**Hand-over note: manual wedge wire bonder**

I'm back from a customer who builds and repairs hybrid circuits in small lots. They need a manual bench machine that welds fine wire between a chip and its package by force and ultrasound, with an operator at a microscope. I expect to sell 200 a year.

**The bond**
- Gold and aluminium wire, 18 to 50 µm; force adjustable from 20 to 140 gf.
- Standard wedge shanks, 1.588 × 19 mm. Two-inch double-flange spools, bore 48.8, 28 wide.
- Packages are up to 60 mm across with walls up to 10 mm above the bond, and some bonds lie 3 mm from a wall.
- The tool waits at least 5 mm above flat work, or at least 10 mm for deep packages.
- After the first bond the machine draws the loop itself: at least 3.5 mm, with a 0.25 mm reverse.

**The work**
- Their workholders stand loose, weigh up to 6 kg and have feet within a 200 mm circle. The bond lies 112.5 mm above the foot.
- Heated holders plug in at the front: heater, thermocouple, index motor.
- Keep 130 mm free behind the tool, up to bond height.

**The operator**
- Aims with one hand while looking through the microscope. Hand movement is reduced at least 5:1, over 12 mm in any direction.
- Viewing angle adjusts by 15°, focus by 25 mm.
- Their target spotlight clamps on a 16 × 15 mm spigot.

**The room**
- Bench space 750 wide, 800 deep, 600 high; at most 35 kg.
- 230 V through a C14 inlet; IEC 61010-1. The room is clean and dry, and surfaces are wiped with alcohol.
- Technicians must reach the head mechanism without tools.

We have machining, sheet metal and assembly in house, and the usual outside suppliers: mouldings, forgings, castings, extrusions, springs, gears, circuit boards, heat treatment and finishing.

---

**What the smallest force decides**

1. **The head rocks; it doesn't slide.** The least bond force is 20 gf, or 0.2 N. A vertical slide with only 0.1 N of drag would spoil half of it. I use an arm on ball bearings, with the tool 161 mm from the pivot. Bearing friction acts at a radius of about 5 mm, so it reaches the tool divided by some 30. The price is an arc: the tip moves about 0.5 mm toward the operator as it rises 6.6 mm. The arm is level at bond height.

2. **A separate link sets the height.** Arm and link share one shaft. The arm rests through a contact screw on an insulated pin in the link. When the wedge lands, the contact parts and the machine knows it has touched down. Driving the arm directly would add the drive's friction to the bond force. A spiral cam moves the link by 0.05 mm at the tool per degree. Its 264° cover 0.5 mm below the bond to 12.7 mm above. A servo turns it through a 72:18 belt.

3. **Weight gives the base force, a coil the rest.** A 46 g brass counterweight slides 56 mm along the arm, which changes the force by 46 × 56 / 161 = 16 gf. It is normally set to leave about 15 gf. The coil has 340 turns of 26 mm mean diameter, or 27.8 m of wire. At 0.5 A in an estimated 0.24 T it pushes with 3.3 N. At the tool that is 3.3 × 74 / 161 = 1.5 N, so about 170 gf in all.

4. **The horn is tuned by length.** At 60 kHz a half wave in steel is about 5,000 m/s / 120,000 s⁻¹ = 42 mm. Horn, piezo rings and back mass measure 122 mm, close to three half waves. The horn is held by a thin flange at the expected node.

**Getting wire past a 10 mm wall**

5. **The wire falls vertically.** Fed from behind at 30°, it would need 10 / tan 30° = 17 mm free behind the tool, but the wall may be 3 mm away. So the spool's front lies over a ceramic eyelet, the clamp jaws and a hollow wedge. The horn's underside is 14.4 mm above the bond at the tool and 13.1 mm at 60 mm behind it.

6. **The clamp tears the wire.** Sapphire jaws sit above the horn. A 2.7 N spring acts 4.5 mm from the jaw's pin and the wire 8.1 mm from it, so the grip is 1.5 N. A solenoid opens the jaws. A small linear stepper swings the clamp up to tear, and a spring brings it down to feed a new tail. The stepper's rod pushes on the vertical line through the arm's pivot, so its thrust doesn't tilt the head.

**Aiming 6 kg by hand**

7. **A pantograph replaces screws.** A 0.5 mm micrometer screw needs 24 turns for 12 mm, on two axes. The pantograph's 132 and 22 mm arms give exactly 6:1 in both directions at once. The operator moves a mouse carrying the bond buttons.

8. **Three balls carry the table.** On crossed guides alone, a holder 50 mm off centre would put 2.9 N m on one small carriage. Here balls on a 72 mm radius set the level. The crossed guides only stop rotation, and a thin spring leaf joins them so that they don't fight the balls. A sprung PTFE pad presses the sledge down with 62 N. Its drag, about 6 N, is 1 N at the hand and helps to hold the aim during stepback.

9. **Stepback rides on top.** A stepper with a 1 mm lead screw moves the table on two guides 140 mm apart. A pin in a slot limits it to −1 and +5 mm. The table is a ground steel disc, 235 × 4 mm.

**Structure, covers and eyes**

10. **Cast aluminium carries the head.** A ribbed base, a column and an upright frame are sand cast in A356. Welded plate would need many separate brackets; the castings include ribs, ledges and bosses, and only seats and holes are machined.

11. **Covers are cast polyurethane.** At 200 a year, steel injection moulds for covers up to 680 mm wide are hard to justify. Vacuum casting gives the curves and takes threaded inserts. Two doors on magnet catches open the head. Mains terminals are insulated, because the opening that the column rises through leads down to them. At its full 186 × 144 mm it would let a hand through, since the doors open without tools; so the rear cover's roof, which is held by screws, closes in round the column and its cables. The largest hole left, about 38 × 26 mm, lies 195 mm up and holds a 12 mm bundle. A finger of 80 mm ends there at 195 − 80 = 115 mm, while the mains terminals below reach up to 60 mm, and those of the temperature controller, mains switch and heater socket lie over 100 mm to the side or in front. Cooling must be tested with the roof so closed.

12. **The microscope hangs from a 27 mm rod.** A cross pin lets it tilt 20°; a dovetail with rack and pinion gives 30 mm of focus. A second rod ends in the spotlight's spigot.

**How the pieces are made**

- Base, column, frame, manipulator and ring arm: sand cast with draft and 2 mm stock on most seats, stress relieved, milled.
- Bond arm: investment cast, for its thin beam and many lugs; bearing seats reamed.
- Yoke, link, saddle, clamp swing and dashpot bracket: milled aluminium.
- Horn: turned 17-4PH, aged after its sleeve is welded on.
- Cam and ball raceways: O1 steel, hardened and ground.
- Pantograph links, hinge plates and panels: laser cut; the hinge plates are bent too.
- Shafts, rods and contact parts: turned.
- Bought: motors, solenoid, bearings, guides, ball units, belt, height sensor, dashpot, transformer, temperature controller, microscope pod, lamp and wedge.

**Order of assembly**

1. Feet, ball units, transformer, boards and inlet go onto the base.
2. Cross guides, pantograph, sledge and hold-down follow, then deck, stepback slide and table. The right rail is tightened last.
3. The mouse is built on its disc and dropped into the pantograph.
4. The console goes on and its panels are wired, then column and frame follow.
5. Transducer and clamp are fitted to the arm on the bench. Arm and link go into the yoke, and the yoke against three dowels on the shelf.
6. Coil, magnet, height drive, sensor, dashpot and lifters are added.
7. Rods, front cover, spool holder, rear cover, doors, lamp and microscope finish it.
8. Force, heights, clamp gap, spool brake and frequency are set; earth and wire pull are tested.

**Check against the brief**

| Target | Verdict |
|---|---|
| 200 a year | Processes chosen for it; not costed |
| Wire 18 to 50 µm | To be tested; the wedge's heel hole is 0.1 mm |
| 20 to 140 gf | To be tested; estimate 15 to 170 |
| Wedge shank, spool | Met: 1.6 mm bore, 48.6 mm hub with O-ring |
| 10 mm walls, 60 mm package | Met: at least 13.1 mm under the horn |
| Bond 3 mm from a wall | Met: the shank's radius of 0.8 mm and 0.7 mm of arc take 1.5 mm |
| Waits at 5 and 10 mm | Met: 6.6 and 12.7 mm |
| Loop 3.5 mm, reverse 0.25 mm | Met: 5 and 1 mm between stops |
| 6 kg holder, 200 mm foot | Open: the 235 mm table takes the feet, but an estimated 31 N at its rim tips it, and 6 kg is 59 N. By estimate it stays level while the load's centre is within 70 mm of the table's middle; further out it can tip, by about 0.5°. The buyer must say how far out the loads lie |
| Bond 112.5 mm above foot | Met: bond at 225.5 mm, table top at 113 mm |
| Heated holder | Three sockets fitted; control to be tested |
| 130 mm behind the tool | Met: 147 mm, to the tear motor |
| 5:1 over 12 mm | Met: 6:1 over a 14 mm circle |
| View 15°, focus 25 mm | View missed: it tilts 20°, but aims at the bond only near 29° from upright. Focus met: 30 mm |
| Spotlight spigot | Met: 16 × 15 mm, on the right rod |
| 750 × 800 × 600 mm | Met: about 680 × 718 × 530 closed, and 718 + 80 = 798 deep with the doors fully open |
| 35 kg | Met: 31 kg |
| 230 V, C14 | Met: C14 inlet for 250 V, and two 115 V primaries in series |
| IEC 61010-1, alcohol on paint | To be tested; a finger put in beside the column ends 115 − 60 = 55 mm above the mains terminals below it, and its 80 mm can't reach the others: the nearest, at the heater socket, lies 298 − 188 = 110 mm in front of the hole |
| Access without tools | Met: doors open 70° |

**Weak spots**

- Fully open doors reach 80 mm behind the closed machine, so it must stand clear of a wall. At 90° they would reach about 90 mm, too far for the bench, so their stops act at 70°: the rear corner, 91 mm beside the hinge pin and 8.5 mm behind it, then reaches 91 × sin 70° + 8.5 × cos 70° − 8.5 = 80 mm, within 800 − 718 = 82 mm.
- A hand pressing on the rim of the empty table can tip it above an estimated 31 N. The drag pad's collar stops it after 0.3 mm of lift, 36 mm from the tipping line, so at atan(0.3 / 36) = 0.5°; this must be tested with 6 kg at the rim. If the buyer's loads lie more than 70 mm out, a stronger drag spring or balls on a larger radius must keep the table level.
- Above bond height the front cover comes closer than the 147 mm, so tall holders lose reach.
- The microscope's tilt axis lies 111 mm from its optical axis, so tilting moves the view off the bond. A longer rod and slot and a later tilt stop must let it follow the bond from 25° to 40° from upright; nearer upright, or tilted before the rod is slid forward, the nose can meet the spool. With the axis 205.5 mm above the bond that takes 205.5 × (tan 40° − tan 25°) − 111 × (1 / cos 40° − 1 / cos 25°) = 54 mm, where the slot now gives 26; the room behind the rod and at the spotlight must be checked.
- Smaller spools need another holder.

The model below doesn't yet have the longer microscope rod with its new tilt stop. This, the buyer's answer on how far out the loads lie, and the cooling and tilt tests hold up its release.

design.py (build123d, millimetres) builds the pieces and their assembly, and ends with product, the parts list, where each made piece names the folder of its shop programs. Its other words: bodies: what moves as one, the first standing still; joins: how the copies of a body hold; joints: a tree, each at 0 in the pose drawn; stops: copies that meet at the end of a range; loops: pins that close a linkage; couples: gears, screws, belts and cables; followers: pushed along until they touch; springs: their two ends; order: each copy with the way it comes from, and how far; show: about six seconds of the product at work; pushed: stays until it is moved on; in_place: wound, tied or threaded where it sits; carries: the load of its use; yearly: how many are made in a year; spec: the ratings, loads, sizes and flows of such a product; drives: what moves each axis; tools: tool points with their payload; unit: two parts of one bought reducer or screw; harnesses: wires and cables with their ends, holds and runs, cut to length. Part 1 of 8:

FILE: design.py
"""Manual wedge wire bonder with stepback table. +x points to the operator, -y is the operator's left."""
import math
from functools import cache

from build123d import *
from build123d.topology import topo_explore_connected_faces


def sin(angle):
    return math.sin(math.radians(angle))


def cos(angle):
    return math.cos(math.radians(angle))


def tan(angle):
    return math.tan(math.radians(angle))


def polar(radius, angle, centre=(0, 0)):
    return centre[0] + radius * cos(angle), centre[1] + radius * sin(angle)


def both(places):
    """Each place and its mirror image across the middle plane."""
    return [(u, side * v) for u, v in places for side in (-1, 1)]


def corners(u, v):
    return both([(-u, v), (u, v)])


LEFT, RIGHT = SIDES = (-1, 1)
CLEAR = {2: 2.4, 2.5: 2.9, 3: 3.4, 4: 4.5, 5: 5.5, 6: 6.6, 8: 9}  # ISO 273, medium
PITCH = {2: 0.4, 2.5: 0.45, 3: 0.5, 4: 0.7, 5: 0.8, 6: 1, 7: 0.75, 8: 1.25, 9: 0.75, 12: 1, 14: 1, 18: 1}  # coarse, but fine on the bushes of panel parts
DRILL_POINT = 0.3  # of its diameter, at 118 degrees
INSERT = {3: (4, 5), 4: (5, 8)}  # threaded inserts: outside, length
CLINCH, WELD_NUT = {3: (4.2, 6.3, 1.5), 4: (5.4, 7.9, 2)}, (5.5, 8, 3)  # nuts in sheet: hole, outside, height
CAST_DRAFT, CAST_R, STOCK = 1.5, 3, 2  # sand castings: draft, inside corners, machining stock
PRESS = 0.02  # seats of dowels are reamed so much under size, those of bearings half of it
FLAT = 2.5  # of a 6 mm shaft, from its axis
WORK_X = -3  # middle of the table and of the mouse

# Deck
DECK_TOP, DECK_HEM, DECK_WALL, DECK_DRAFT, DECK_EDGE = 70, 30, 4, 3, 5
DECK_FLAT_TO, DECK_FALL_R = 70, 1110  # the hand rests curve down toward the operator
DECK_PLAN = [(208, 0, 700), (219, 119, 38), (272, 141, 50), (280, 235, 400), (277, 310, 32), (100, 342, 1150), (-230, 336)]  # corners and their radii
RIDGE_R, RIDGE_TOP, RIDGE_FLAT_TO, RIDGE_FALL_R, RIDGE_EDGE, RIDGE_HOLE = 94, 84, 10, 860, 10, 146
TRAY_X, TRAY_HALF, TRAY_FLOOR, TRAY_EDGE = (120, 194), (72, 93), (68, 62.5), 4
MOUSE_Y, MOUSE_HOLE = 218, 96

# Console: bezel, panels and rear cover lie on arcs about the operator's seat
ARC_X, SEAM_R, SEAM_GAP, BEZEL_FOOT_R, BEZEL_LEAN, BEZEL_SWEEP = 1007, 1222, 1, 1175, 7.5, 15.75
CONSOLE_WALL, CONSOLE_EDGE = 3, 4
ROOF_AT, ROOF_RISE = (-183, 100, 202), (0.035, 0.02)  # a point of the roof, and its rise forward and outward
BROW_AT, BROW_RISE = (-211, 100, 201), (-0.012, 0.0285)  # the same for the bezel's top
COVER_PLAN = [(-150, 333), (-383, 319), (-388, 90), (-435, 87)]
COVER_HEM = [(-160, 44), (-270, 46), (-390, 63)]
COVER_LAP, COVER_LAP_SWEEP, COVER_PLAY, COVER_RIBS, COVER_RIB = 8, 15, 0.3, (77, 200), (2.5, 9)  # the cover's ribs fork over a ledge of the bezel
BUMP_UNDER = [(-440, 146), (-385, 80)]
PEDESTAL_X, PEDESTAL_HALF = -164, 80
WELL_X, WELL_HALF = (-366, -180), 72  # the opening that the frame rises through
COVER_WELL = [(-301, -64, 3), (-150, -64), (-150, 46), (-336, 46, 6), (-336, 20, 6), (-301, 20), (-301, -43), (-320, -43, 4), (-320, -58, 4), (-301, -58)]  # the rear cover closes in round the column and its cables, and keeps hands off the mains
PANEL, PANEL_Z, PANEL_SWEEP, PANEL_SUNK = (196, 112, 2), 138, 10.3, 1
PANEL_OPENING, PANEL_STUDS = (176, 98), corners(93, 40)
PANEL_EARTH = {side: [(-side * 60.5, -41)] for side in SIDES}  # studs, pressed in after anodising
BEZEL_SCREWS = both([(-195, 130), (-166, 274)])
COVER_SCREWS, COVER_SCREW_Z = (-290, -130, 130, 290), 71
SOCKET_X, SOCKET_Z, SOCKET_Y, SOCKET_D = -173, 101, (-33, 0, 33), (14, 18, 12)  # thermocouple, heater, workholder motor
DISH_LEAN, DISH_HALF, DISH_FLARE = 6, 56, (13, 20)  # the sockets' face looks a little down, so that plugs to 24 across pass under the table
DISH = Pos(SOCKET_X, 0, SOCKET_Z) * Rot(0, DISH_LEAN, 0)

# Head covers
DOOR_X, DOOR_HALF, DOOR_WALL, DOOR_GAP, DRAFT = (-438, -122.5), 100, 3, 0.5, 0.75
DOOR_TOP, DOOR_HEM, SKIRT_X, SKIRT_IN = 510.5, (200, 209), -155, 68
SWELL_X, SWELL_HALF, SWELL_TOP, CROWN_R = -394, 107, 521, 950
SWELL_HEM = [(SWELL_X, 243), (-285, 228), (DOOR_X[1], 224)]
CHIN_Z = 228
GRIP_X, GRIP_HALF, GRIP_DEEP = (-204, -149), 33, 12
LAP, DOOR_EARTH, DOOR_EARTH_Y = 4, (-408, 462), 90
POST_X, POST_D = (-352, -243), 20
HINGE_Y, HINGE_R, HINGE_D, DOOR_SWING = 9, 8.5, 5, 70
HINGE_X = DOOR_X[0] + HINGE_R
HINGE_PLATE_Z, HINGE_PLATE_T, HINGE_LUG = (210, 495), 2, 3.5
DOOR_STOP_R, DOOR_STOP_Z = (35, 53), (499.5, 503.5)  # a lug under each door's roof meets a tab of the upper plate, so far from the pin
CATCH_AT, CATCH_Y, CATCH_T, CATCH_H, STRIKER_T = (-190, 320), 48, 2, 7, 2.5
FRONT_X, FRONT_TOP, FRONT_ARCH_R = -121.5, 524, 700
FRONT_BOW = [(227, -114.5, -110), (530, -113, -101)]  # height, x of the face at its sides and in the middle
SCOOP, SCOOP_R, SCOOP_RIM = [(-99, 454), (-117, 492), (-127, 530)], 350, 4  # the dish for the operator's brow: its section, its radius in plan, the blend of its rim
CURL_X, CURL_R = -136, 340  # the top of the front cover curls back round the dish, into a bay of the doors
WINDOW_Y, WINDOW_TOP = (-49, 26), 329
FRONT_SCREWS, FRONT_TOP_SCREW_Z, FRONT_SEAT_X, NOSE_X = [(-34, 346), (34, 346)], 398, (-111, -104), -118
ROD_D, ROD_Y, ROD_Z, COLLAR_X = 27, 26.5, 431, -92
NECK_AT, NECK_NOTCH, NECK_CUP_T = (-127, 319), 20, 1.5
TOOL_LIFTER_Y, LIFTER_SLOT_Z = (-63, -57), (287.5, 331.2)  # the slot's ends stop the tool lifter
EARTH_ANGLE_X, EARTH_ANGLE_Y, EARTH_ANGLE_Z, EARTH_ANGLE_SCREWS = (-139, -119.5), (-81, -67), (244, 337), [(-72, 252), (-72, 329)]
ANGLE_EARTH = (EARTH_ANGLE_X[0] + 6, EARTH_ANGLE_Z[0] + 6)
STAY, STAY_T, STAY_Y, STAY_SCREW, STAY_FOOT, STAY_BOSS_X = [(-132, 451), (-149, 451), (-149, 472), (-140, 502)], 1.5, (-24, -9), (-18, 461), (-138, -12.5), -125

FOOT_H, BASE_WALL, BAND_Z, BAND_FRONT_X = 18, 5, (31, 78), -172
FLOOR, UNDERSIDE = FOOT_H + BASE_WALL, FOOT_H - 1.6
BASE_PLAN = [(-372, 298), (232, 282), (238, 165), (186, 122)]
FEET = both([(-335, 262), (185, 245)])
DECK_BOSSES, DECK_BOSS_Z, DECK_SCREW_Z = both([(-95, 125), (-60, 268), (200, 176)]), 36, 28
FRAME_SEAT, FRAME_BOLTS = 28, both([(-310, 44), (-193, 44)])
TRANSFORMER_AT, TRANSFORMER, TRANSFORMER_Z = (-300, 180), (116, 54), FLOOR
EARTH_POST, PANEL_EARTH_POST, EARTH_POST_Z, RING_LUG = (-340, 14), (-246, 120), 30, 0.8  # both bosses are masked when the base is painted
INLET_Z, INLET_HOLE, FUSE_Y, FUSE_D = 49, (27.4, 19.8), 40, 12
INLET_SCREWS, FUSES = ([(side * y, INLET_Z) for side in SIDES] for y in (20, FUSE_Y))
INLET_TABS, INLET_L, FUSE_L = {"L": (-7, -2), "PE": (0, 2), "N": (7, -2)}, 25, 39  # looking into the inlet with earth on top, line is on the left
STRIP_AT, STRIP, STRIP_SCREWS, STRIP_PITCH, STRIP_ROW = (-320, 96, 30), (30, 38, 22), [(-22, 0), (22, 0)], 5, 10

# Boards in the console. Sizes on them are from their middles: to the operator's right, and back
BOARD_T, BOARD_Z, BOARD_HOLE, LEAD_HOLE = 1.6, 40, 3.2, 1.1
LOGIC_AT, LOGIC, LOGIC_HOLES = (-283, -177.5), (205, 130), corners(97.5, 60) + both([(0, 60)])
INTERFACE_AT, INTERFACE, INTERFACE_HOLES = (-206, 210), (136, 60), corners(63, 25)
SINK_AT, SINK, SINK_WALL, FIN_PITCH, FIN_T, SINK_SCREWS = (49, -45), (86, 20, 50), 6, 7, (2, 1.4), [(-21, -3.5), (21, -3.5)]
TO220, TO220_FOOT, TO220_TAB, TO220_HOLE_Z, SINK_PAD = (10, 4.4, 9), 6.2, 1.3, 18.7, 0.25
TO220_LEGS = {3: [(2.54 * k, 3.15) for k in (1, 0, -1)], 5: [(1.7 * k, 4.5 if k % 2 else 8.2) for k in range(2, -3, -1)]}  # from the tab's back, pin 1 first
ON_SINK = {"Motor regulator": (-31.5, 5), "Force transistor": (-10.5, 3), "Signal regulator": (10.5, 3), "Ultrasonic amplifier": (31.5, 5)}  # place, legs

# The boards' sockets: their nets from pin 1 on, with - for an open pin
PANEL_LINK = "+5V GND +12V GND SELECT0 SELECT1 SELECT2 DIALS_A DIALS_B KEYS FIRST SECOND HOLDER"
DRIVER_LINK = "GND STEP TEAR DIRECTION STEP_ON TEAR_ON REST HOME"
MOUSE_LINK = "GND BOND STITCH MANUAL"
SOCKETS = {
    "Logic": {"J1": "AC1 GND AC2", "J2": PANEL_LINK, "J3": DRIVER_LINK + " +24V GND", "J4": "EXCITE_A EXCITE_B LVDT_A MIDDLE LVDT_B GND", "J5": "SERVO_A SERVO_B TACHO MIDDLE",
              "J6": "SONIC GND +24V_AUX SOLENOID CONTACT", "J7": "+12V COIL"},
    "Interface": {"J1": PANEL_LINK, "J2": "+5V GND FORCE1 FORCE2 TIME1 TIME2 TAIL LOOP POWER1 POWER2 SEARCH1 SEARCH2", "J3": "GND LIGHT CLAMP TEST FIRST_LAMP SECOND_LAMP",
                  "J4": "+5V GND STEPBACK KINK REVERSE SPEED TEAR_LENGTH RESET_HIGH AUTO", "J5": MOUSE_LINK, "J6": "+12V HOLDER_MOTOR INDEX GND", "J7": "LAMP_AC LAMP_RETURN", "J8": "LAMP - LAMP_RETURN"},
    "Mouse": {"J1": MOUSE_LINK},
    "Driver": {"J1": "HOME_LED HOME_BEAM GND", "J2": "STEP_A1 STEP_A2 STEP_B1 STEP_B2", "J3": DRIVER_LINK + " - -", "J4": "+24V GND", "J5": "TEAR_A1 TEAR_A2 TEAR_B1 TEAR_B2 -"},
}

RAIL, CARRIAGE, GUIDE_H, RAIL_HOLES, CARRIAGE_HOLES = (44, 9, 6.5), (29, 20, 8), 10, [(-10, 0), (10, 0)], corners(5, 7.5)  # miniature guide, size 9
GUIDE_Z, LEAF_T, PACKER_T, LOWER_GUIDE_Y, UPPER_GUIDE = 27, 0.5, 2.5, -50, (24, -3)
SLEDGE_Z, SLEDGE_T = GUIDE_Z + 2 * GUIDE_H + LEAF_T + PACKER_T, 6
RACES, RACE, BALL_UNIT = [polar(72, 120 * k) for k in range(3)], (26, 4), (15.9, 10, 3)
RACE_SUNK = 1
FINE_TRAVEL, FINE_RATIO, STOP_POST, STOP_POST_D = 7, 6, (38, -38), 8
HOLD_STUD, DRAG_PAD, DRAG_LAND, DRAG_LAND_Z, DRAG_SPRING, DRAG_LIFT = (6, 60), (30, 4), 45, 5, (11.2, 14, 9), 0.3  # a sprung pad holds the sledge on its balls with 62 N, and drags with 6 N
PANTO_ARM, PANTO_SPAN, PANTO_FOOT, PANTO_T, PANTO_W, PANTO_SHIM = 132, 192, 30, 4, 14, (4.1, 5.5, 0.5)
PANTO_Z = (PANTO_FOOT + PANTO_SHIM[2], PANTO_FOOT + 2 * PANTO_SHIM[2] + PANTO_T)
PANTO_PIN, MOUSE_EYE = 4, 6
PANTO_SHORT, PANTO_ANGLE = PANTO_ARM / FINE_RATIO, math.degrees(math.asin(PANTO_SPAN / 2 / PANTO_ARM))
ANCHOR = (WORK_X, MOUSE_Y - PANTO_SPAN)
ELBOW, KNEE = polar(PANTO_ARM, PANTO_ANGLE, ANCHOR), polar(PANTO_SHORT, PANTO_ANGLE, ANCHOR)
WRIST, TAKE_OFF = polar(PANTO_SHORT, 180 - PANTO_ANGLE, ELBOW), polar(PANTO_SHORT, 180 - PANTO_ANGLE, KNEE)
BAR, BAR_Z, BAR_BOLT_Y, STAGE_RAIL_Y = (44, 192), (78, 87, 94), 34, 70
RAIL_EDGE, RAIL_SCREW_SEAT, SADDLE_SCREW_SEAT = (4, 1.5), (8, 4.2), (6.5, 3.2)  # the edge that the left rail banks on; counterbores and their depths
STEP_Z, STEP_FACE, STEP_WALL, STEP_MOTOR, STEP_HOLES, STEP_SCREW, STEP_LEAD = 94, -33, 5, (28, 30), corners(11.5, 11.5), 5, 1  # NEMA 11
STEP_RANGE, STEP_STOP_Y, NUT_HOLES = (-1, 5), 48, both([(0, 4.5)])
HOME_Y, HOME_SCREW_X, FLAG = -49.5, -9, (2, 10)  # the flag leaves the light beam as the table steps back
SADDLE_Z, SADDLE_T = BAR_Z[2] + GUIDE_H, 5
TABLE_D, TABLE_T, TABLE_SCREWS, TABLE_TAG = 235, 4, both([(0, 31)]), polar(105, 210)
TABLE_TOP = SADDLE_Z + SADDLE_T + TABLE_T

# Mouse
PAD_D, PAD_T, DISC_D, DISC_H, STEM_D = 196, 1, 152, 13, 10
SHUTTER, SHUTTER_R, SHUTTER_SLOT, SHUTTER_TRAVEL, SHUTTER_PLAY = (148, 106, 0.3), 44, (56, 96), 20, 0.2  # two crossed shutters under the pad close the deck's hole
SHUTTER_GUIDE_T = SHUTTER[2] + SHUTTER_PLAY
SHUTTER_WAYS = (45, 135)  # so a straight stroke of the mouse meets them only in its last 10 mm
PAD_TOP = DECK_TOP + 2 * SHUTTER_GUIDE_T + PAD_T
MOUSE_X, MOUSE_HALF, MOUSE_H, MOUSE_WALL = (-35, 72), 33, 26, 2
BUTTON_X, BUTTON_R, BUTTON_Z, BUTTON_GAP, BUTTON_FALL = 2, 60, 9, 0.8, 0.9  # the seam is an arc; a pressed button lands on the low wall under its nose
THUMB_AT, THUMB, THUMB_NECK, THUMB_FALL = (23, -42.5), (22, 18, 14), 12, 0.8  # the side button's paddle, which lands on the disc
BUTTON_PIN_AT, BUTTON_PIN, BUTTON_BORE, BUTTON_HUB_D = (44, 11), (3, 45), 3.05, 8  # all three buttons swing on one pin in two lugs of the disc
BUTTON_HUB_Y, THUMB_HUB_Y, BUTTON_LUG_Y = (0.15, 12), (-24, -12.3), [(-28.5, -24.3), (12.3, 16.5)]
BUTTON_ARM_Y, BUTTON_STOP_X, BUTTON_STOP_Z, THUMB_ARM_T = (8, 12), (3, 6), 20, 4  # the switches hold the arms up against a rib of the shell
KEY_BOARD_AT, KEY_BOARD, KEY_BOARD_Z, KEY_BOARD_SCREWS, KEY_BOARD_WINDOW = (4, -5), (58, 42), 2.5, [(-18, 0), (27, 0)], 10
MICRO, MICRO_PITCH, MICRO_PLUNGER, MICRO_PLUNGER_X = (12.7, 5.7, 6.6), 5.08, (1.2, 2.9, 1), -2.5  # subminiature microswitch, 0.7 N
FORCE_KEY, FORCE_KEY_LEGS, FORCE_PLUNGER, KEY_TRAVEL = (12, 12, 3.5), corners(6.25, 2.5), (4, 1.5), 0.8
KEYS, MOUSE_SCREWS = [*both([(-17, sum(BUTTON_ARM_Y) / 2)]), (THUMB_AT[0], -18.5)], [(14, 22), (58, 0)]
BUTTON_SWING = math.degrees(BUTTON_FALL / (BUTTON_PIN_AT[0] - MOUSE_X[0]))
THUMB_SWING = math.degrees(THUMB_FALL / (BUTTON_PIN_AT[0] - THUMB_AT[0] + THUMB[0] / 2))
MOUSE_TURN, STEM_FLAT, STEM_EXIT_Z, STEM_SPIGOT, MOUSE_PIN = 40, (3, 6.5), 15, 10, (2, 10)  # a stop keeps the keys' wires from winding up

# Controls, from the middle of each panel: to the operator's right, and up
DIAL_PITCH, DIAL_ROWS = 35, (38, 9, -26)
DIAL_COLUMNS = [78 - k * DIAL_PITCH for k in range(5)]
DIALS = {LEFT: [*[(u, v) for u in DIAL_COLUMNS[:2] for v in DIAL_ROWS[1:]], (DIAL_COLUMNS[3], DIAL_ROWS[0]), (-78, -3)],  # force, time, tail, loop
         RIGHT: [*[(-u, DIAL_ROWS[1]) for u in DIAL_COLUMNS[2:]], *[(-u, DIAL_ROWS[2]) for u in DIAL_COLUMNS[2:4]]]}  # step, kink, reverse, speed, tear
COUNTERS = [(u, v) for u in DIAL_COLUMNS[2:4] for v in DIAL_ROWS[1:]]  # power and search height of both bonds
SWITCHES = {LEFT: [(u, DIAL_ROWS[0]) for u in DIAL_COLUMNS[:3]], RIGHT: [(-DIAL_COLUMNS[1], 3), (-DIAL_COLUMNS[4], DIAL_ROWS[2])]}
MAINS_SWITCH, LAMPS, ROCKER_HOLE = (-78, DIAL_ROWS[0]), [(-84, 18), (-72, 18)], (19.2, 12.9)
THERMOSTAT_AT, THERMOSTAT_HOLE = (-50, 32), (71, 29)
BUSH_D, TEN_TURN_BUSH, SPINDLE_D, KNOB_Z, KNOB_BORE, COUNTER_H = 7, 9, 6, 5.5, 9, 10
KNOB, COUNTER_KNOB, KNOB_SCREW_Z = (13, 14), (12.5, 11), 5
COUNTER_SLEEVE, COUNTER_SKIRT = (8, 4), (16, 1.5)  # of the counter's own knob: diameter, length
TICKS, TICK_R = range(-60, 241, 30), (9.5, 12.5)
POT_BODY, TEN_TURN_BODY, LUG_L, LUG_PITCH, LUG_DROP = (17, 9), (22, 19), 5, 5, 4
ROCKER_L, ROCKER_TAB, THERMOSTAT_L, THERMOSTAT_PORTS, SOCKET_L = 17, 3.5, 62, {"sense": (-22.5, 2), "mains": (17.5, 4)}, 15  # ports: place, terminals
MOUNT, MOUNT_H = 13, 4  # adhesive mounts for cable ties

# Head frame
FRAME_X, FRAME_TOP, WEB_TOP, WEB_Y, RIM_HALF, RIM_W = (-373, -128), 502, 410, (-4, 6), 8, 12
SHELF_X, SHELF_Y, SHELF_Z, FRAME_FOOT_T = (-298, -158), (-62, 44), (204, 211), 14
COLUMN_X, COLUMN_WEB_Y, COLUMN_WALL, COLUMN_FOOT = (-298, -204), (9, 15), 8, ((-320, -183), 58)
FLANGE_X, FLANGE_HALF, FLANGE_T, FLANGE_SCREWS, FLANGE_PINS = (-298, -262), 23, 7, both([(-289, 16.5), (-269, 16.5)]), both([(-279, 18)])
LEDGE_X, LEDGE_HALF, LEDGE_T, LEDGE_SCREWS = (-385, -365), 25, 6, both([(-372, 17)])
HINGE_TAB_X, HINGE_HALF, PLATE_EARTH = -383, (65, 87), both([(-404, 81)])
ROD_BACK, ROD_ENDS, ROD_BOLT_X, ROD_SEAT_Y = -184, (3, -5), -166, 30
DRIVER_AT, DRIVER, DRIVER_HOLES, DRIVER_Y, HANGER_SCREWS = (-306.5, 448), (107, 90), corners(44.5, 39), -16, [(-332, 497), (-268, 497)]
EARTH_STUD = (-208, 374)
HEAD_PLUG_X, HEAD_PLUG_Y = -260, {"arm": -41, "coil": -55}  # the bond head's plugs lie on the shelf
CATCH_SCREWS, CATCH_WEB_Z = [(0, 341), (0, 351)], (335, 357)

# Bond head. Sizes on the arm are from its pivot, with the horn level.
PIVOT, REACH, RESET_LOW, RESET_HIGH, OVERTRAVEL = (-165, 242), 161, 6.6, 12.7, 0.5
HEAD_TILT = math.degrees(RESET_LOW / REACH)  # it waits at the low reset height
HEAD_RANGE = (-math.degrees((RESET_LOW + OVERTRAVEL) / REACH), math.degrees((RESET_HIGH - RESET_LOW) / REACH))
ARM = Pos(PIVOT[0], 0, PIVOT[1]) * Rot(0, -HEAD_TILT, 0)
BEAM_Y, HUB_Y, LINK_Y, LINK_HUB_Y, YOKE_Y, LUG_T = (-20, -12), (-20, 12), (13, 19), (13, 29), (-28, 38.5), 7
PIVOT_D, PIVOT_HEAD_D, PIVOT_SPRING, PIVOT_PAIR_H = 6, 8, (6.2, 9.8, 0.2), 0.5  # two disc springs under the shaft's head load all four bearings with 23 N
BEAM_MID = sum(BEAM_Y) / 2
YOKE_X, LUG_X, LUG_TOP, LUG_R, YOKE_SCREWS, YOKE_T, WING_T = (-25, 7), (-9, 7), 7.5, 4, [(-19, YOKE_Y[0] + LUG_T / 2), (-19, 26)], 8, 5
YOKE_PINS = [(YOKE_X[0] - 2, -23), (YOKE_X[0] - 2, 33), (-21, YOKE_Y[0] - 2)]  # the yoke banks on three dowels
HEAD_STOP_AT, HEAD_STOP, HEAD_STOP_THROW, HEAD_TOP = (-345, 219.2), (12, 11.5), 1, 2.3  # an eccentric under the arm's tail stops it just over the high reset
SLEEVE_X, SLEEVE_D, SLEEVE_SCREWS = (32, 54), 16, [(37, 13), (49, 13)]
HORN_D, HORN_NOSE, HORN_STEP = (4, 8, 12), 3, 74
NODE_X, STACK_X, PIEZO_T, FOIL_T, BACK_MASS = 56, 54, 1.5, 0.2, 5  # horn and stack ring in three half waves at 60 kHz
TAB_R, TAB_W, TAB_L, TAPE_T = HORN_D[2] / 2 + 0.45, 2, 25, 0.1
WEDGE_D, WEDGE_FLAT, WEDGE_L, WEDGE_DROP, FEED_ANGLES = 1.588, 0.67, 19, 16.5, (30, 45)  # 1/16 inch bond tool
WIRE_X, WEDGE_BORE, HEEL_HOLE, HEEL_ANGLE = REACH - 0.4, 0.3, 0.1, 45  # a hollow wedge for vertical feed
CONTACT, CONTACT_D, MAST_TOP, MAST_HALF = (-75, 114), 10, 39, 5
CONTACT_THREAD, CONTACT_CONE = (-63, -78), (10, -48, -44)  # from the screw's top. The cone's diameter, crest and shoulder
TAIL_PIN, WEIGHT_AT, WEIGHT = (-184, 6), (-130, 3), (22, 15)  # the counterweight leaves about 15 gf on the wedge; the force coil adds the rest
WEIGHT_SLOT, WEIGHT_NUT_WAY = (-166, -110), (7.2, 4)  # it slides to set that force from 5 to 21 gf, and its nut runs in a groove
COIL_X, COIL_Z, COIL_D, COIL_SEAT, COIL_LEADS, COIL_FLAT = -74, (-52, -38), (23, 24, 28), -7, both([(13, 2)]), 12.2
POT_X, POT_D, POT_BORE, POLE_D = -237, 48, 35, 16
POT_SCREWS = [polar((POT_D + POT_BORE) / 4, angle) for angle in (135, 315)]
POT_Z = (-30, -24, -9, -5)  # from the shelf: back plate, ring magnet, pole ring, top of the centre pole
DASHPOT_Y, DASHPOT_Z, DASHPOT_D, DASHPOT_BORE, DASHPOT_HEAD, DASHPOT_SCREW_Z = -24, (283, 335), 19, 16, 8, (358, 367)
DASHPOT_EYE, DASHPOT_FOOT, DASHPOT_STRAP = (5, 3.04), (3, 2), 0.5  # the rod end: its opening, the foot's width and height, the strap's thickness

# Wire clamp, and its tear and feed drive. The wire falls straight from the spool's front through guide, jaws and wedge.
SWING, SWING_Y, SWING_TAIL, FEED_ANCHOR, FEED_SPRING_Y = (167, 7), (-11, -4), (147, 18), (126, 18.5), 0
SWING_RANGE, FORK_X, FORK_TOP = (-1, 12), (140, 144, 153), 25.5  # a fork of the arm stops the swing's tail pin both ways
JEWEL, JEWEL_D, JEWEL_T, WIRE_GUIDE = (WIRE_X, SWING[1]), 3, 0.5, (0.4, 2, 4.5, 4.5, 2)  # guide: bore, shank, its length, bell, its height
JAW_X, JAW_Z, JAW_T, JAW_ROOF_T, JAW_PLAY = (154.5, 163), (5, 10.5), 2, 5, 0.05
JAW_PIVOT, JAW_EAR, JAW_HEEL_X, JAW_OPEN = (152.5, 2.5), 3, 151, 2.1  # the moving jaw is a bell crank on an upright pin, and opens by so many degrees
JAW_STUD, JAW_SCREW, JAW_SCREW_SEAT, JAW_SPRING_L = (157, 8), (157, 13), (4.2, 2.2), 5
HEEL_RELIEF = (153, 9.5), 3.5  # a scallop in the swing's edge, into which the moving jaw's heel opens
JAW_BACK, JAW_TOP = JEWEL_T + JAW_T, JAW_Z[1] + JAW_PLAY + JAW_ROOF_T
SOLENOID_D, SOLENOID_L, SOLENOID_Y, SOLENOID_SLOPE, SOLENOID_STROKE, PLUNGER_D = 10, 26, -6, 7, 0.35, 1.5
SOLENOID_LUG, SOLENOID_FACE, SOLENOID_NOSE, SOLENOID_LUG_Y = (39, 45), 46, 11, -2  # along its axis, from the swing's: it pushes through that, and doesn't turn the swing
SOLENOID_AXIS = Pos(SWING[0], SOLENOID_Y, SWING[1]) * Rot(0, SOLENOID_SLOPE - 90, 0)
TEAR_PIVOT, TEAR_GUIDE, TEAR_Y, TEAR_Z, TEAR_LEVER_RANGE = (-92, 13.5), (118, 13.5), (-34, -29), (8, 19), (-0.2, 1)
TEAR_RANGE = (-0.09, 1.45)  # at power-on, with the jaws open, the tear motor stalls against the fork's upper prong, and counts half steps of 0.0127 back from there
TEAR_RATIO = (SWING_TAIL[0] - TEAR_PIVOT[0]) / -TEAR_PIVOT[0] * (SWING[0] - WIRE_X) / (SWING[0] - SWING_TAIL[0])  # of wire to rod: a half step is 0.01 of wire
TAIL_STROKE, TEAR_STROKE = 0.1 / TEAR_RATIO, 0.25 / TEAR_RATIO  # the jaws rise open by the tail, then shut by the tear, which leaves the wire's end in the wedge's heel
TEAR_MOTOR_Y, TEAR_MOTOR_Z, TEAR_MOTOR_D, TEAR_EARS = -42, 231, 26, [(-17.5, 0), (17.5, 0)]

# Lifters. Sizes are from their stud.
LIFTER_AT, LIFTER_HUB, LIFTER_STUD, LIFTER_GUIDE, CLAMP_LIFTER_Y = (-310, 282), 9, 8, (19, 5, 6), (-45, -40)  # guide screw: radius, angle, diameter
DISC_SPRING, DISC_PAIR_H, LIFTER_SHIM = (8.2, 18, 0.8), 2, (8.1, 14, 1)  # four springs in series press with 650 N, and friction holds each lifter with 1.1 N m
CLAMP_STOP, CLAMP_STOP_D = (181, -0.3), 5  # radius and angle of the screw that runs in the catch bracket's slot
TOOL_LIFT, CLAMP_LIFT, TOOL_FINGER, CLAMP_FINGER = 8, 3.4, (74.5, 6), (184, -39.2)  # each carries a dowel that reaches in to the bond head
CLAMP_LIFTER_NOSE = [(262, 2.5, 120), (308, -10, 22), (315, -27, 2), (310, -29, 2), (301, -17, 16), (260, -7, 110)]

# Z drive
FOLLOWER, FOLLOWER_D, CAM_PITCH_R, CAM_Y, LIFT_PER_DEGREE = (-125, 0), 13, 25.5, (20, 26), 0.05
CAM_RISE = LIFT_PER_DEGREE * -FOLLOWER[0] / REACH
CAM_RANGE = (-(RESET_LOW + OVERTRAVEL) / LIFT_PER_DEGREE, (RESET_HIGH - RESET_LOW) / LIFT_PER_DEGREE)
BELT_PITCH, BELT_W, BELT_Y, BELT_CENTRES, PULLEY_TEETH = 2, 6, 79, 93.4, (72, 18)  # 2GT belt, 280 long
PULLEY_D = [teeth * BELT_PITCH / math.pi - 0.5 for teeth in PULLEY_TEETH]
DRIVE_PLATE_Y, CAM_HOUSING_Y, PILLARS = (70, 76), 36, [(-326, 324), (-268, 305), (-268, 386)]
CAM_SPIGOT, CAM_FLANGE, CAM_FLANGE_SCREWS = 25, (42, 4), [polar(17.5, 90 + 120 * k) for k in range(3)]
SERVO, SERVO_HOLES = (35, 58), [(-13, 0), (13, 0)]
BELT_TAKE_UP = 1.5
LINK_SPRING_PIN, LINK_SPRING_TOP, LINK_SPRING_Y = (-157, 0), 296, 23
LVDT_X, LVDT_Z, LVDT_D, LVDT_CLAMP_Z, LVDT_SCREWS = -342, (258, 318), 12, 293, [(-11, -4.5), (-11, 4.5)]

# Spool holder and lamp
SPOOL_AT, SPOOL_D, SPOOL_BAR_X, SPOOL_BAR_Y, SPOOL_BAR_H, SPOOL_BAR_SCREWS = (-29, 313), 56, (-164, -14), (-33, -27), 23, (-155, -138)
SPOOL_PAD_Y = -11  # two spacers stand the bar off the frame, so that the spool's middle lies over the wire guide
SPOOL = (48.8, 50.3, 58.5, 28, 0.75)  # 2 inch double-flange spool, ASTM F72: bore, barrel, flanges, width, a flange's thickness
SPOOL_BASE_T, SPOOL_BOSS, SPOOL_TIP = 11, (38, 6), 70
SPOOL_HUB_Z, SPOOL_FLOOR, SPOOL_HOLLOW, SPOOL_RING, SPOOL_RING_Z = (11.5, 13, 33), 14, (14, 43), (46, 1.5), 27  # the hub's back, stop face and end; its O-ring
AXLE_FOOT_D, AXLE_COLLAR = 8, (12, 2)
BRAKE_AT, BRAKE_PAD, BRAKE_SPRING_Z = (0, -15), (3.1, 3), (4, 8.5)  # a sprung pad in the base drags on the hub's back, and a set screw sets it
# It holds the wire back with 0.03 N. Hub and spool count as 24 g at the wire, so at the head's ramp of 1 m/s2 the wire bears 0.054 N, and the spool never overruns.
LAMP_POST_X, LAMP_POST_H, LAMP_FOOT_Y, LAMP_FOOT_Z, LAMP_SCREWS = (-138, -121), 14, (6.4, 15), (298, 337.5), [(-133, 303), (-133, 332.5)]
LAMP = Plane(origin=(44, 135, 191), x_dir=(-14, 19, 13), z_dir=(-69, -39, -17.31)).location
NECK_D, NECK_RIBS, NECK_Y, NECK_ENTRY, NECK_PATH = 11, 70, 97, 29, [(-124, 128, 317), (-113, 164, 298), (-98, 178, 271), (-72, 178, 243), (-38, 167, 221)]

# Microscope. Sizes are from the seat of the pod on its optical axis.
SCOPE_TILT, SCOPE_RANGE = 31, (-20, 0)  # it looks at the bond at -2; the stop at 0 keeps the nose off the spool at every focus
SCOPE = Pos(87, 0, 390) * Rot(0, SCOPE_TILT, 0)
CROSS_PIN_X, CROSS_PIN_D, CROSS_PIN_Y, TILT_SCREW_Y, TILT_SCREW_WAY = -18, 16, (-116, -14), -100, 240
KNUCKLE = tuple((SCOPE.inverse() * Pos(CROSS_PIN_X, 0, ROD_Z)).position)[::2]
COTTER_AT, COTTER_D, COTTER_L = (KNUCKLE[0] + 11, KNUCKLE[1] - 2.5), 12, 10  # its nose
FOCUS_Y, FOCUS_Z, DOVETAIL_X, DOVETAIL_HALF, SLIDE_FACE, SLIDE_Z, FOCUS_TRAVEL = (-135, -85), (-90, -3), (-66, -58), 16, -52, (-90, 16), 15
FOCUS_MID = sum(FOCUS_Y) / 2
PINION, MODULE, PINION_TEETH, PINION_W, RACK_W, FOCUS_STOP = (-75, -21), 0.5, 20, 8, 7, (10, -45)
GIB_T, RING_SCREW_Z, RING_SEAT_Y = 2, (-48, -33), -56
GIB_SCREW_Z, SLIDE_FACE_END = (-20, -72), -78  # the slide's tongue runs on past its face, and lies behind both gib screws over the whole travel
RING_PAD, RING_PAD_Z = (12, 38), (-58, 12)
FOCUS_KNOB, FOCUS_CAP, FOCUS_FLUTES, FOCUS_FLAT = (49, 35), (40, 4), (50, 12, 8), (-9, -4)
FOCUS_WASHER, FOCUS_RECESS, FOCUS_DRAW_Z = (15, 21, 0.8), (21.3, 0.5), 27  # a screw under the cap draws the knob onto its wave washer, which holds 0.19 N m against the pod's 0.10
POD_HALF, POD_H, NOSE_L, RING_T, ZOOM_X = 51, 42, 91, 22, -26
POD_ROWS = [(0, -64, 62, POD_HALF, -50), (22, -54, 61, 49, -43.5), (44, -42, 59, 46, -35)]  # height, back, front, half width, shoulder
POD_ROOF, POD_CROWN_R, POD_EDGE = [(-15, POD_H - 0.5), (28, 37), (66, 19)], 150, 3  # its middle line falls to the front
POD_SPINE = [(-56.5, 14, 5), (-30, 22.5, 30), (-2, 22.5, 21)]  # it carries the zoom knob out over the hollows of the back
EYE_AT, EYE_Y, EYE_ANGLE, CLIP_AT = (45, 30.5), 30, 29, (22, 41)
PRISM, PRISM_THROW, PRISM_AT, PRISM_SWING, DIOPTRE_TURN = (37, 29), 7, 20, 150, 300  # the eye tubes stand off the prisms' axes, and swing from 47 to 74 apart


# Features. A sketch across x has the coordinates (y, z), across y (x, z), across z (x, y).
ADD, CUT, KEEP = Mode.ADD, Mode.SUBTRACT, Mode.INTERSECT
X, Y, Z = (1, 0, 0), (0, 1, 0), (0, 0, 1)
BACK, PORT, DOWN = (-1, 0, 0), (0, -1, 0), (0, 0, -1)
WAYS = {"x": X, "y": Y, "z": Z}


def across(axis, at):
    return {"x": Plane.YZ.offset(at), "y": Plane.XZ.offset(-at), "z": Plane.XY.offset(at)}[axis]


def outline(points):
    """A polygon; a third number rounds that corner."""
    with BuildSketch() as sketch:
        Polygon(*[p[:2] for p in points], align=None)
        for p in points:
            if len(p) > 2:
                fillet(sketch.vertices().sort_by_distance((*p[:2], 0))[0], p[2])
    return sketch.sketch


def oblong(us, vs, r=0):
    return outline([(u, v, r) if r else (u, v) for u, v in ((us[0], vs[0]), (us[1], vs[0]), (us[1], vs[1]), (us[0], vs[1]))])


def discs(d, places=((0, 0),)):
    with BuildSketch() as sketch:
        with Locations(*places):
            Circle(d / 2)
    return sketch.sketch


def hexagon(flats):
    return outline([polar(flats / 2 / cos(30), 60 * k) for k in range(6)])


def lever(*eyes):
    """Circles (u, v, radius), each joined to the next by its tangents."""
    with BuildSketch() as sketch:
        for (*a, ra), (*b, rb) in zip(eyes, eyes[1:]):
            way, flare = math.degrees(math.atan2(b[1] - a[1], b[0] - a[0])), math.degrees(math.acos((ra - rb) / math.dist(a, b)))
            with BuildLine():
                ThreePointArc(polar(ra, way + flare, a), polar(ra, way + 180, a), polar(ra, way - flare, a))
                Line(polar(ra, way - flare, a), polar(rb, way - flare, b))
                ThreePointArc(polar(rb, way - flare, b), polar(rb, way, b), polar(rb, way + flare, b))
                Line(polar(rb, way + flare, b), polar(ra, way + flare, a))
            make_face()
    return sketch.sketch


def pull(sketch, axis, span, mode=ADD):
    extrude(across(axis, min(span)) * sketch, amount=max(span) - min(span), dir=WAYS[axis], mode=mode)


def blend(axis, sections, mode=ADD):
    loft([across(axis, at) * sketch for at, sketch in sections], ruled=True, mode=mode)


def block(xs, ys, zs, r=0, mode=ADD):
    pull(oblong(xs, ys, r), "z", zs, mode)


def boss(d, axis, span, places=((0, 0),)):
    pull(discs(d, places), axis, span)


def holes(d, axis, span, places=((0, 0),)):
    pull(discs(d, places), axis, span, CUT)


def drilled(d, axis, span, places=((0, 0),)):
    """Blind holes from span[0] to span[1], and the drill's point beyond."""
    mouth, end = span
    depth, turn = abs(end - mouth), Rot(180 * ((end > mouth) == (axis == "y")), 0, 0)
    drill = revolve(Plane.XZ * outline([(0, 0), (d / 2, 0), (d / 2, depth), (0, depth + DRILL_POINT * d)]), Axis.Z, mode=Mode.PRIVATE)
    add([across(axis, mouth) * Pos(place) * turn * drill for place in places], mode=CUT)


def tapped(d, axis, span, places=((0, 0),)):
    """Blind threads; the core hole runs on for three pitches."""
    mouth, end = span
    holes(d, axis, span, places)
    drilled(d - PITCH[d], axis, (mouth, end + math.copysign(3 * PITCH[d], end - mouth)), places)


def reamed(d, axis, span, places=((0, 0),)):
    """Blind fits; the pilot hole runs on for 1."""
    mouth, end = span
    holes(d, axis, span, places)
    drilled(round(d - 0.2, 1), axis, (mouth, end + math.copysign(1, end - mouth)), places)


def lathe(profile, mode=ADD):
    """Revolves (radius, z) about z."""
    return revolve(Plane.XZ * outline(profile), Axis.Z, mode=mode)


def drafted(sketch, axis, parting, *ends, angle=CAST_DRAFT, mode=ADD):
    """A cast body: the sketch lies on the parting, and narrows toward each end."""
    for end in ends:
        plane = Plane(across(axis, parting).origin, z_dir=Vector(WAYS[axis]) * (end - parting))
        with BuildPart() as body:
            pull(sketch, axis, (parting, end))
        add([solid.draft([face for face in solid.faces() if abs(face.normal_at().dot(plane.z_dir)) < 0.5], plane, angle) for solid in body.solids()], mode=mode)


def face_normals(edge):
    return [Face(face).normal_at(edge @ 0.5) for face in topo_explore_connected_faces(edge)]


def creases(edges):
    """Those whose two faces meet at an angle."""
    return [edge for edge in edges if len(normals := face_normals(edge)) == 2 and Vector.get_angle(*normals) > 20]


def inside_corners(part, where=lambda point: True):
    edges = creases(edge for edge in part.edges() if where(edge @ 0.5))
    return [edge for edge in edges if part.is_inside(edge @ 0.5 + 0.1 * Vector.sub(*face_normals(edge)))]


def cast_pocket(sketch, axis, mouth, floor, r=CAST_R):
    """The sketch is its mouth."""
    with BuildPart() as sand:
        drafted(sketch, axis, mouth, floor)
        fillet(sand.faces().sort_by(Axis((0, 0, 0), WAYS[axis]))[-(floor > mouth)].edges(), r)
    add(sand.part, mode=CUT)


def cast_pad(sketch, axis, span, r=CAST_R):
    """The sketch is its root, which runs out into the wall with a radius."""
    foot, top = span
    with BuildPart() as pad:
        pull(offset(sketch, r + 0.2, mode=Mode.PRIVATE), axis, (foot, foot - math.copysign(1, top - foot)))
        drafted(sketch, axis, foot, top)
        fillet(inside_corners(pad.part), r)
    add(pad.part)


def cast_bosses(d, axis, span, places, r=CAST_R):
    """They are d wide at the top."""
    foot, top = span
    high = abs(top - foot)
    root = d / 2 + high * tan(CAST_DRAFT)
    shape = lathe([(0, -1), (root + r + 0.2, -1), (root + r + 0.2, 0), (root, 0, r), (d / 2, high), (0, high)], Mode.PRIVATE)
    add([across(axis, foot) * Pos(place) * Rot(180 * ((top > foot) == (axis == "y")), 0, 0) * shape for place in places])


def flute_places(d, count, cutter):
    return [polar(d / 2 + cutter / 4, 360 * (k + 0.5) / count) for k in range(count)]


def flutes(d, count, cutter, span):
    """Grip grooves along z round a diameter."""
    holes(cutter, "z", span, flute_places(d, count, cutter))


def half(size):
    return -size / 2, size / 2


def at(point, way=Z, x=None):
    """Stands a piece on a point with its z along way."""
    return Plane(origin=point, x_dir=x or (Y if abs(way[0]) == 1 else X), z_dir=way).location


def countersinks(d, places, depth):
    with Locations(*places):
        CounterSinkHole(CLEAR[d] / 2, 1.12 * d, depth, 90)


def on_arm(place, y=0):
    """A point of the bond arm, in the machine."""
    return tuple((ARM * Pos(place[0], y, place[1])).position)


def on_scope(place, y=0):
    return tuple((SCOPE * Pos(place[0], y, place[1])).position)


def side_on(place, y, way=Y):
    """Stands a piece across the machine at (x, z)."""
    return at((place[0], y, place[1]), way)


def shifted(places, by):
    return [(u + by[0], v + by[1]) for u, v in places]


def way_of(place):
    return [round(v, 5) for v in Plane(place).z_dir]


CAM_AT = on_arm((FOLLOWER[0], CAM_PITCH_R))[::2]
SERVO_AT = (CAM_AT[0], CAM_AT[1] + BELT_CENTRES)
DASHPOT_X, LINK_SPRING_X = on_arm(TAIL_PIN)[0], on_arm(LINK_SPRING_PIN)[0]

# Standard parts
CAP_HEAD = {2: 3.8, 2.5: 4.5, 3: 5.5, 4: 7, 5: 8.5, 6: 10, 8: 13}
KEY = {2: 1.5, 2.5: 2, 3: 2.5, 4: 3, 5: 4, 6: 5, 8: 6}
PAN_HEAD = {3: (5.6, 2.4), 4: (8, 3.1)}
NUT = {3: (5.5, 2.4), 4: (7, 3.2), 6: (10, 5.2), 7: (10, 2), 12: (15, 2.5), 14: (17, 2.5), 18: (21, 2.5)}
WASHER = {4: (4.3, 9, 0.8), 6: (6.4, 12, 1.6), 8: (8.4, 16, 1.6)}
KEPS_H = NUT[4][1] + WASHER[4][2]
BEARING = {624: (4, 6.9, 13, 5), 626: (6, 10.2, 19, 6), 684: (4, 5.6, 9, 4), 686: (6, 8.2, 13, 5)}


def shank(d, length):
    return [(0, -length), (0.38 * d, -length), (d / 2, 0.12 * d - length)]

@cache
def make_screw(name):
    kind, size = name.split(" M")
    d, length = map(float, size.split("x"))
    with BuildPart() as part:
        if kind == "ISO4762":
            r = CAP_HEAD[d] / 2
            lathe([*shank(d, length), (d / 2, 0), (r, 0), (r, 0.9 * d), (r - 0.09 * d, d), (0, d)])
            pull(hexagon(KEY[d]), "z", (0.45 * d, d), CUT)
        elif kind == "ISO10642":
            lathe([*shank(d, length), (d / 2, -0.62 * d), (1.12 * d, 0), (0, 0)])
            pull(hexagon(0.62 * d), "z", (-0.44 * d, 0), CUT)
        elif kind == "ISO7045":
            head, high = PAN_HEAD[d]
            lathe([*shank(d, length), (d / 2, 0), (head / 2, 0), (head / 2, high, 0.6 * high), (0, high)])
            for size in ((d, 0.2 * d), (0.2 * d, d)):
                block(*map(half, size), (0.4 * high, high), mode=CUT)
        else:
            lathe([*shank(d, length), (d / 2, 0), (0, 0)])
            if kind == "ISO4026":
                pull(hexagon(d / 2), "z", (-0.39 * min(length, 1.5 * d), 0), CUT)
    return part.part


@cache
def make_shoulder_screw(d, length, thread, reach):
    with BuildPart() as part:
        lathe([*shank(thread, reach), (thread / 2, 0), (d / 2 - 0.02, 0), (d / 2 - 0.02, length), (0.82 * d, length), (0.82 * d, length + d / 2, 0.8), (0, length + d / 2)])
        pull(hexagon(d / 2), "z", (length + d / 6, length + d / 2), CUT)
    return part.part


@cache
def make_nut(d):
    with BuildPart() as part:
        pull(hexagon(NUT[d][0]), "z", (0, NUT[d][1]))
        holes(d, "z", (0, NUT[d][1]))
    return part.part


@cache
def make_sheet_nut(d, hole, outside, high):
    """A clinch or weld nut; z = 0 lies on the sheet."""
    with BuildPart() as part:
        lathe([(d / 2, -0.9), (hole / 2, -0.9), (hole / 2, 0), (outside / 2, 0), (outside / 2, high), (d / 2, high)])
    return part.part


@cache
def make_lock_nut(d):
    flats, high = NUT[d]
    with BuildPart() as part:
        add(make_nut(d))
        lathe([(d / 2, high), (0.47 * flats, high), (0.4 * flats, high + 0.3 * d), (d / 2, high + 0.3 * d)])
    return part.part


@cache
def make_toothed_washer(bore, outside, t):
    with BuildPart() as part:
        add(make_ring(bore, outside, t))
        with PolarLocations(outside / 2, 12):
            Box(1.6, 0.8, 2 * t, mode=CUT)
    return part.part


@cache
def make_keps_nut(d):
    """It stands on its captive toothed washer."""
    _, outside, t = WASHER[d]
    with BuildPart() as part:
        add([make_toothed_washer(d, outside, t), Pos(0, 0, t) * make_nut(d)])
    return part.part


@cache
def make_ring(bore, outside, length):
    with BuildPart() as part:
        boss(outside, "z", (0, length))
        if bore:
            holes(bore, "z", (0, length))
    return part.part


@cache
def make_dowel(d, length):
    with BuildPart() as part:
        boss(d, "z", (0, length))
        chamfer(part.edges().filter_by(GeomType.CIRCLE), d / 10)
    return part.part


def press_bush(bore, outside, length, lead=1):
    """Its lead-in is at z = 0."""
    with BuildPart() as part:
        lathe([(bore / 2, 0), (outside / 2 - 0.3 * lead, 0), (outside / 2, lead), (outside / 2, length), (bore / 2, length)])
    return part.part


@cache
def make_o_ring(bore, cord):
    with BuildPart() as part:
        Torus((bore + cord) / 2, cord / 2)
    return part.part


@cache
def make_insert(d):
    outside, length = INSERT[d]
    with BuildPart() as part:
        lathe([(d / 2, 0), (outside / 2, 0), (outside / 2, -length), (d / 2, -length)])
    return part.part


def insert_seats(d, axis, mouth, way, places, beyond=3):
    """Room for inserts, and for the screws' tips beyond them."""
    outside, length = INSERT[d]
    holes(outside, axis, (mouth, mouth + way * length), places)
    holes(d + 0.2, axis, (mouth, mouth + way * (length + beyond)), places)


def make_grooved_pin(d, length):  # ISO 8740, over its ridges
    return make_dowel(d + 4 * PRESS, length)


def make_headed_pin(d, length):
    with BuildPart() as part:
        lathe([*shank(d + 2 * PRESS, length), (d / 2 + PRESS, 0), (d / 2 + 1, 0), (d / 2 + 1, 1), (0, 1)])
    return part.part


@cache
def make_tie_mount():
    """The bundle lies along x, and the tie passes under the bridge."""
    with BuildPart() as part:
        block(half(MOUNT), half(MOUNT), (0, 1.4), 1.5)
        block(half(7), half(5), (0, MOUNT_H))
        block(half(3.2), half(5), (1.4, MOUNT_H - 1.1), mode=CUT)
    return part.part


def inner_ring(number):
    bore, race, _, width = BEARING[number]
    return make_ring(bore, race, width)


def outer_ring(number):
    _, race, outside, width = BEARING[number]
    return make_ring(race + 0.1, outside, width)


def on_board(middle, places):
    """Places on a board that lies in the console, in the machine's plan."""
    return [(middle[0] - v, middle[1] + u) for u, v in places]


def board(size, places):
    with BuildPart() as part:
        block(*map(half, size), (0, BOARD_T), 2)
        holes(BOARD_HOLE, "z", (0, BOARD_T), places)
    return part.part


# Covers. Each skin is its outer body less the same body set in by the wall.
def falling(top, flat_to, radius, end, floor):
    """Side view of a face that is level and then curves down toward the operator."""
    with BuildSketch() as sketch:
        with BuildLine():
            tip = (end, top - radius + math.sqrt(radius**2 - (end - flat_to) ** 2))
            TangentArc((flat_to, top), tip, tangent=(1, 0))
            Polyline(tip, (end, floor), (-450, floor), (-450, top), (flat_to, top))
        make_face()
    return sketch.sketch


def deck_plan(inset):
    plan = outline([(x, -y, *r) for x, y, *r in DECK_PLAN[:0:-1]] + DECK_PLAN)
    with BuildSketch() as sketch:
        add(plan)
        offset(amount=-inset)
    return sketch.sketch


def tray_plan(grow):
    (back, front), (narrow, wide) = TRAY_X, TRAY_HALF
    return outline([(back - grow, -narrow - grow, 24 + grow), (front + grow, -wide - grow, 6 + grow), (front + grow, wide + grow, 6 + grow), (back - grow, narrow + grow, 24 + grow)])


def deck_body(inset):
    with BuildPart() as tray:
        blend("z", [(55, tray_plan(inset - 3)), (RIDGE_TOP + 1, tray_plan(inset + 6))])
        slope = (TRAY_FLOOR[1] - TRAY_FLOOR[0]) / (TRAY_X[1] - TRAY_X[0])
        pull(outline([*[(x, TRAY_FLOOR[0] - inset + slope * (x - TRAY_X[0])) for x in (100, 210)], (210, 90), (100, 90)]), "y", half(300), KEEP)
        fillet(tray.faces().sort_by(Axis.Z)[0].edges(), TRAY_EDGE + inset)
    with BuildPart() as ridge:
        flank = lambda z: RIDGE_R + DECK_TOP - z - inset / sin(45)
        blend("z", [(z, lever((WORK_X, 0, flank(z)), (250, 0, flank(z)))) for z in (50, RIDGE_TOP + 1)])
        pull(falling(RIDGE_TOP - inset, RIDGE_FLAT_TO, RIDGE_FALL_R - inset, 206.5, 45), "y", half(300), KEEP)
        fillet([e for e in ridge.edges() if min((e @ 0).Z, (e @ 1).Z) > 51 and (e @ 0.5).X < 206 and math.hypot((e @ 0.5).X - WORK_X, (e @ 0.5).Y) > 50], RIDGE_EDGE - inset)
    with BuildPart() as body:
        extrude(across("z", DECK_HEM - inset) * deck_plan(inset - 1), amount=DECK_TOP - DECK_HEM + 5, taper=DECK_DRAFT)
        pull(falling(DECK_TOP - inset, DECK_FLAT_TO, DECK_FALL_R - inset, 300, 0), "y", half(800), KEEP)
        fillet([e for e in body.edges() if min((e @ 0).Z, (e @ 1).Z) > DECK_HEM + 5 and (e @ 0.5).X > DECK_PLAN[-1][0] + 10], DECK_EDGE - inset)
        add(ridge.part)
        add(tray.part, mode=CUT)
    return body.part


@cache
def make_deck():
    with BuildPart() as bosses:
        drafted(discs(14, DECK_BOSSES), "z", DECK_TOP, DECK_BOSS_Z, angle=2)
        for x, y in DECK_BOSSES:
            gusset = outline([(-5, DECK_BOSS_Z + 6), (5, DECK_BOSS_Z + 6), (15, DECK_TOP), (-15, DECK_TOP)])
            pull(Pos(y, 0) * gusset, "x", (x - 1.25, x + 1.25))
            pull(Pos(x, 0) * gusset, "y", (y - 1.25, y + 1.25))
        pull(falling(DECK_TOP - 2, DECK_FLAT_TO, DECK_FALL_R, 300, 0), "y", half(800), KEEP)
    with BuildPart() as part:
        add(deck_body(0))
        add(deck_body(DECK_WALL), mode=CUT)
        pull(discs(2 * (SEAM_R - 3), [(ARC_X, 0)]), "z", (0, 100), KEEP)
        holes(RIDGE_HOLE, "z", (DECK_TOP, 100), [(WORK_X, 0)])
        holes(MOUSE_HOLE, "z", (50, 100), [(WORK_X, MOUSE_Y)])
        block(WELL_X, half(2 * WELL_HALF), (50, 100), 8, CUT)
        holes(CLEAR[4], "z", (50, 100), BEZEL_SCREWS)
        add(bosses.part)
        insert_seats(4, "z", DECK_BOSS_Z, 1, DECK_BOSSES)
    return part.part


def roof(point, rise, inset):
    return Plane(origin=Vector(point) - Vector(0, 0, inset), z_dir=(-rise[0], -rise[1], 1))


def off_middle(edges):
    return [e for e in edges if e.center().Y > 1]


def cover_body(inset):
    """The right half of the rear cover."""
    front, corner, root, bump = COVER_PLAN
    with BuildPart() as body:
        pull(outline([(front[0], 0), (front[0], front[1] - inset), (corner[0] + inset, corner[1] - inset, 6 - inset), (root[0] + inset, root[1] - inset, 4 + inset), (bump[0] + inset, bump[1] - inset, 6 - inset), (bump[0] + inset, 0)]), "z", (20, 230))
        split(bisect_by=roof(ROOF_AT, ROOF_RISE, inset), keep=Keep.BOTTOM)
        fillet([e for e in off_middle(body.faces().sort_by(Axis.Z)[-1].edges()) if e.center().X < front[0] - 1], CONSOLE_EDGE - inset)
        (x0, z0), (_, z1) = BUMP_UNDER
        wall = root[0] + inset - 0.2
        pull(outline([(x0, z0 + 1.6 * inset), (wall, z1 + 0.4 * inset), (wall, 0), (x0, 0)]), "y", (-1, 120), CUT)
    return body.part
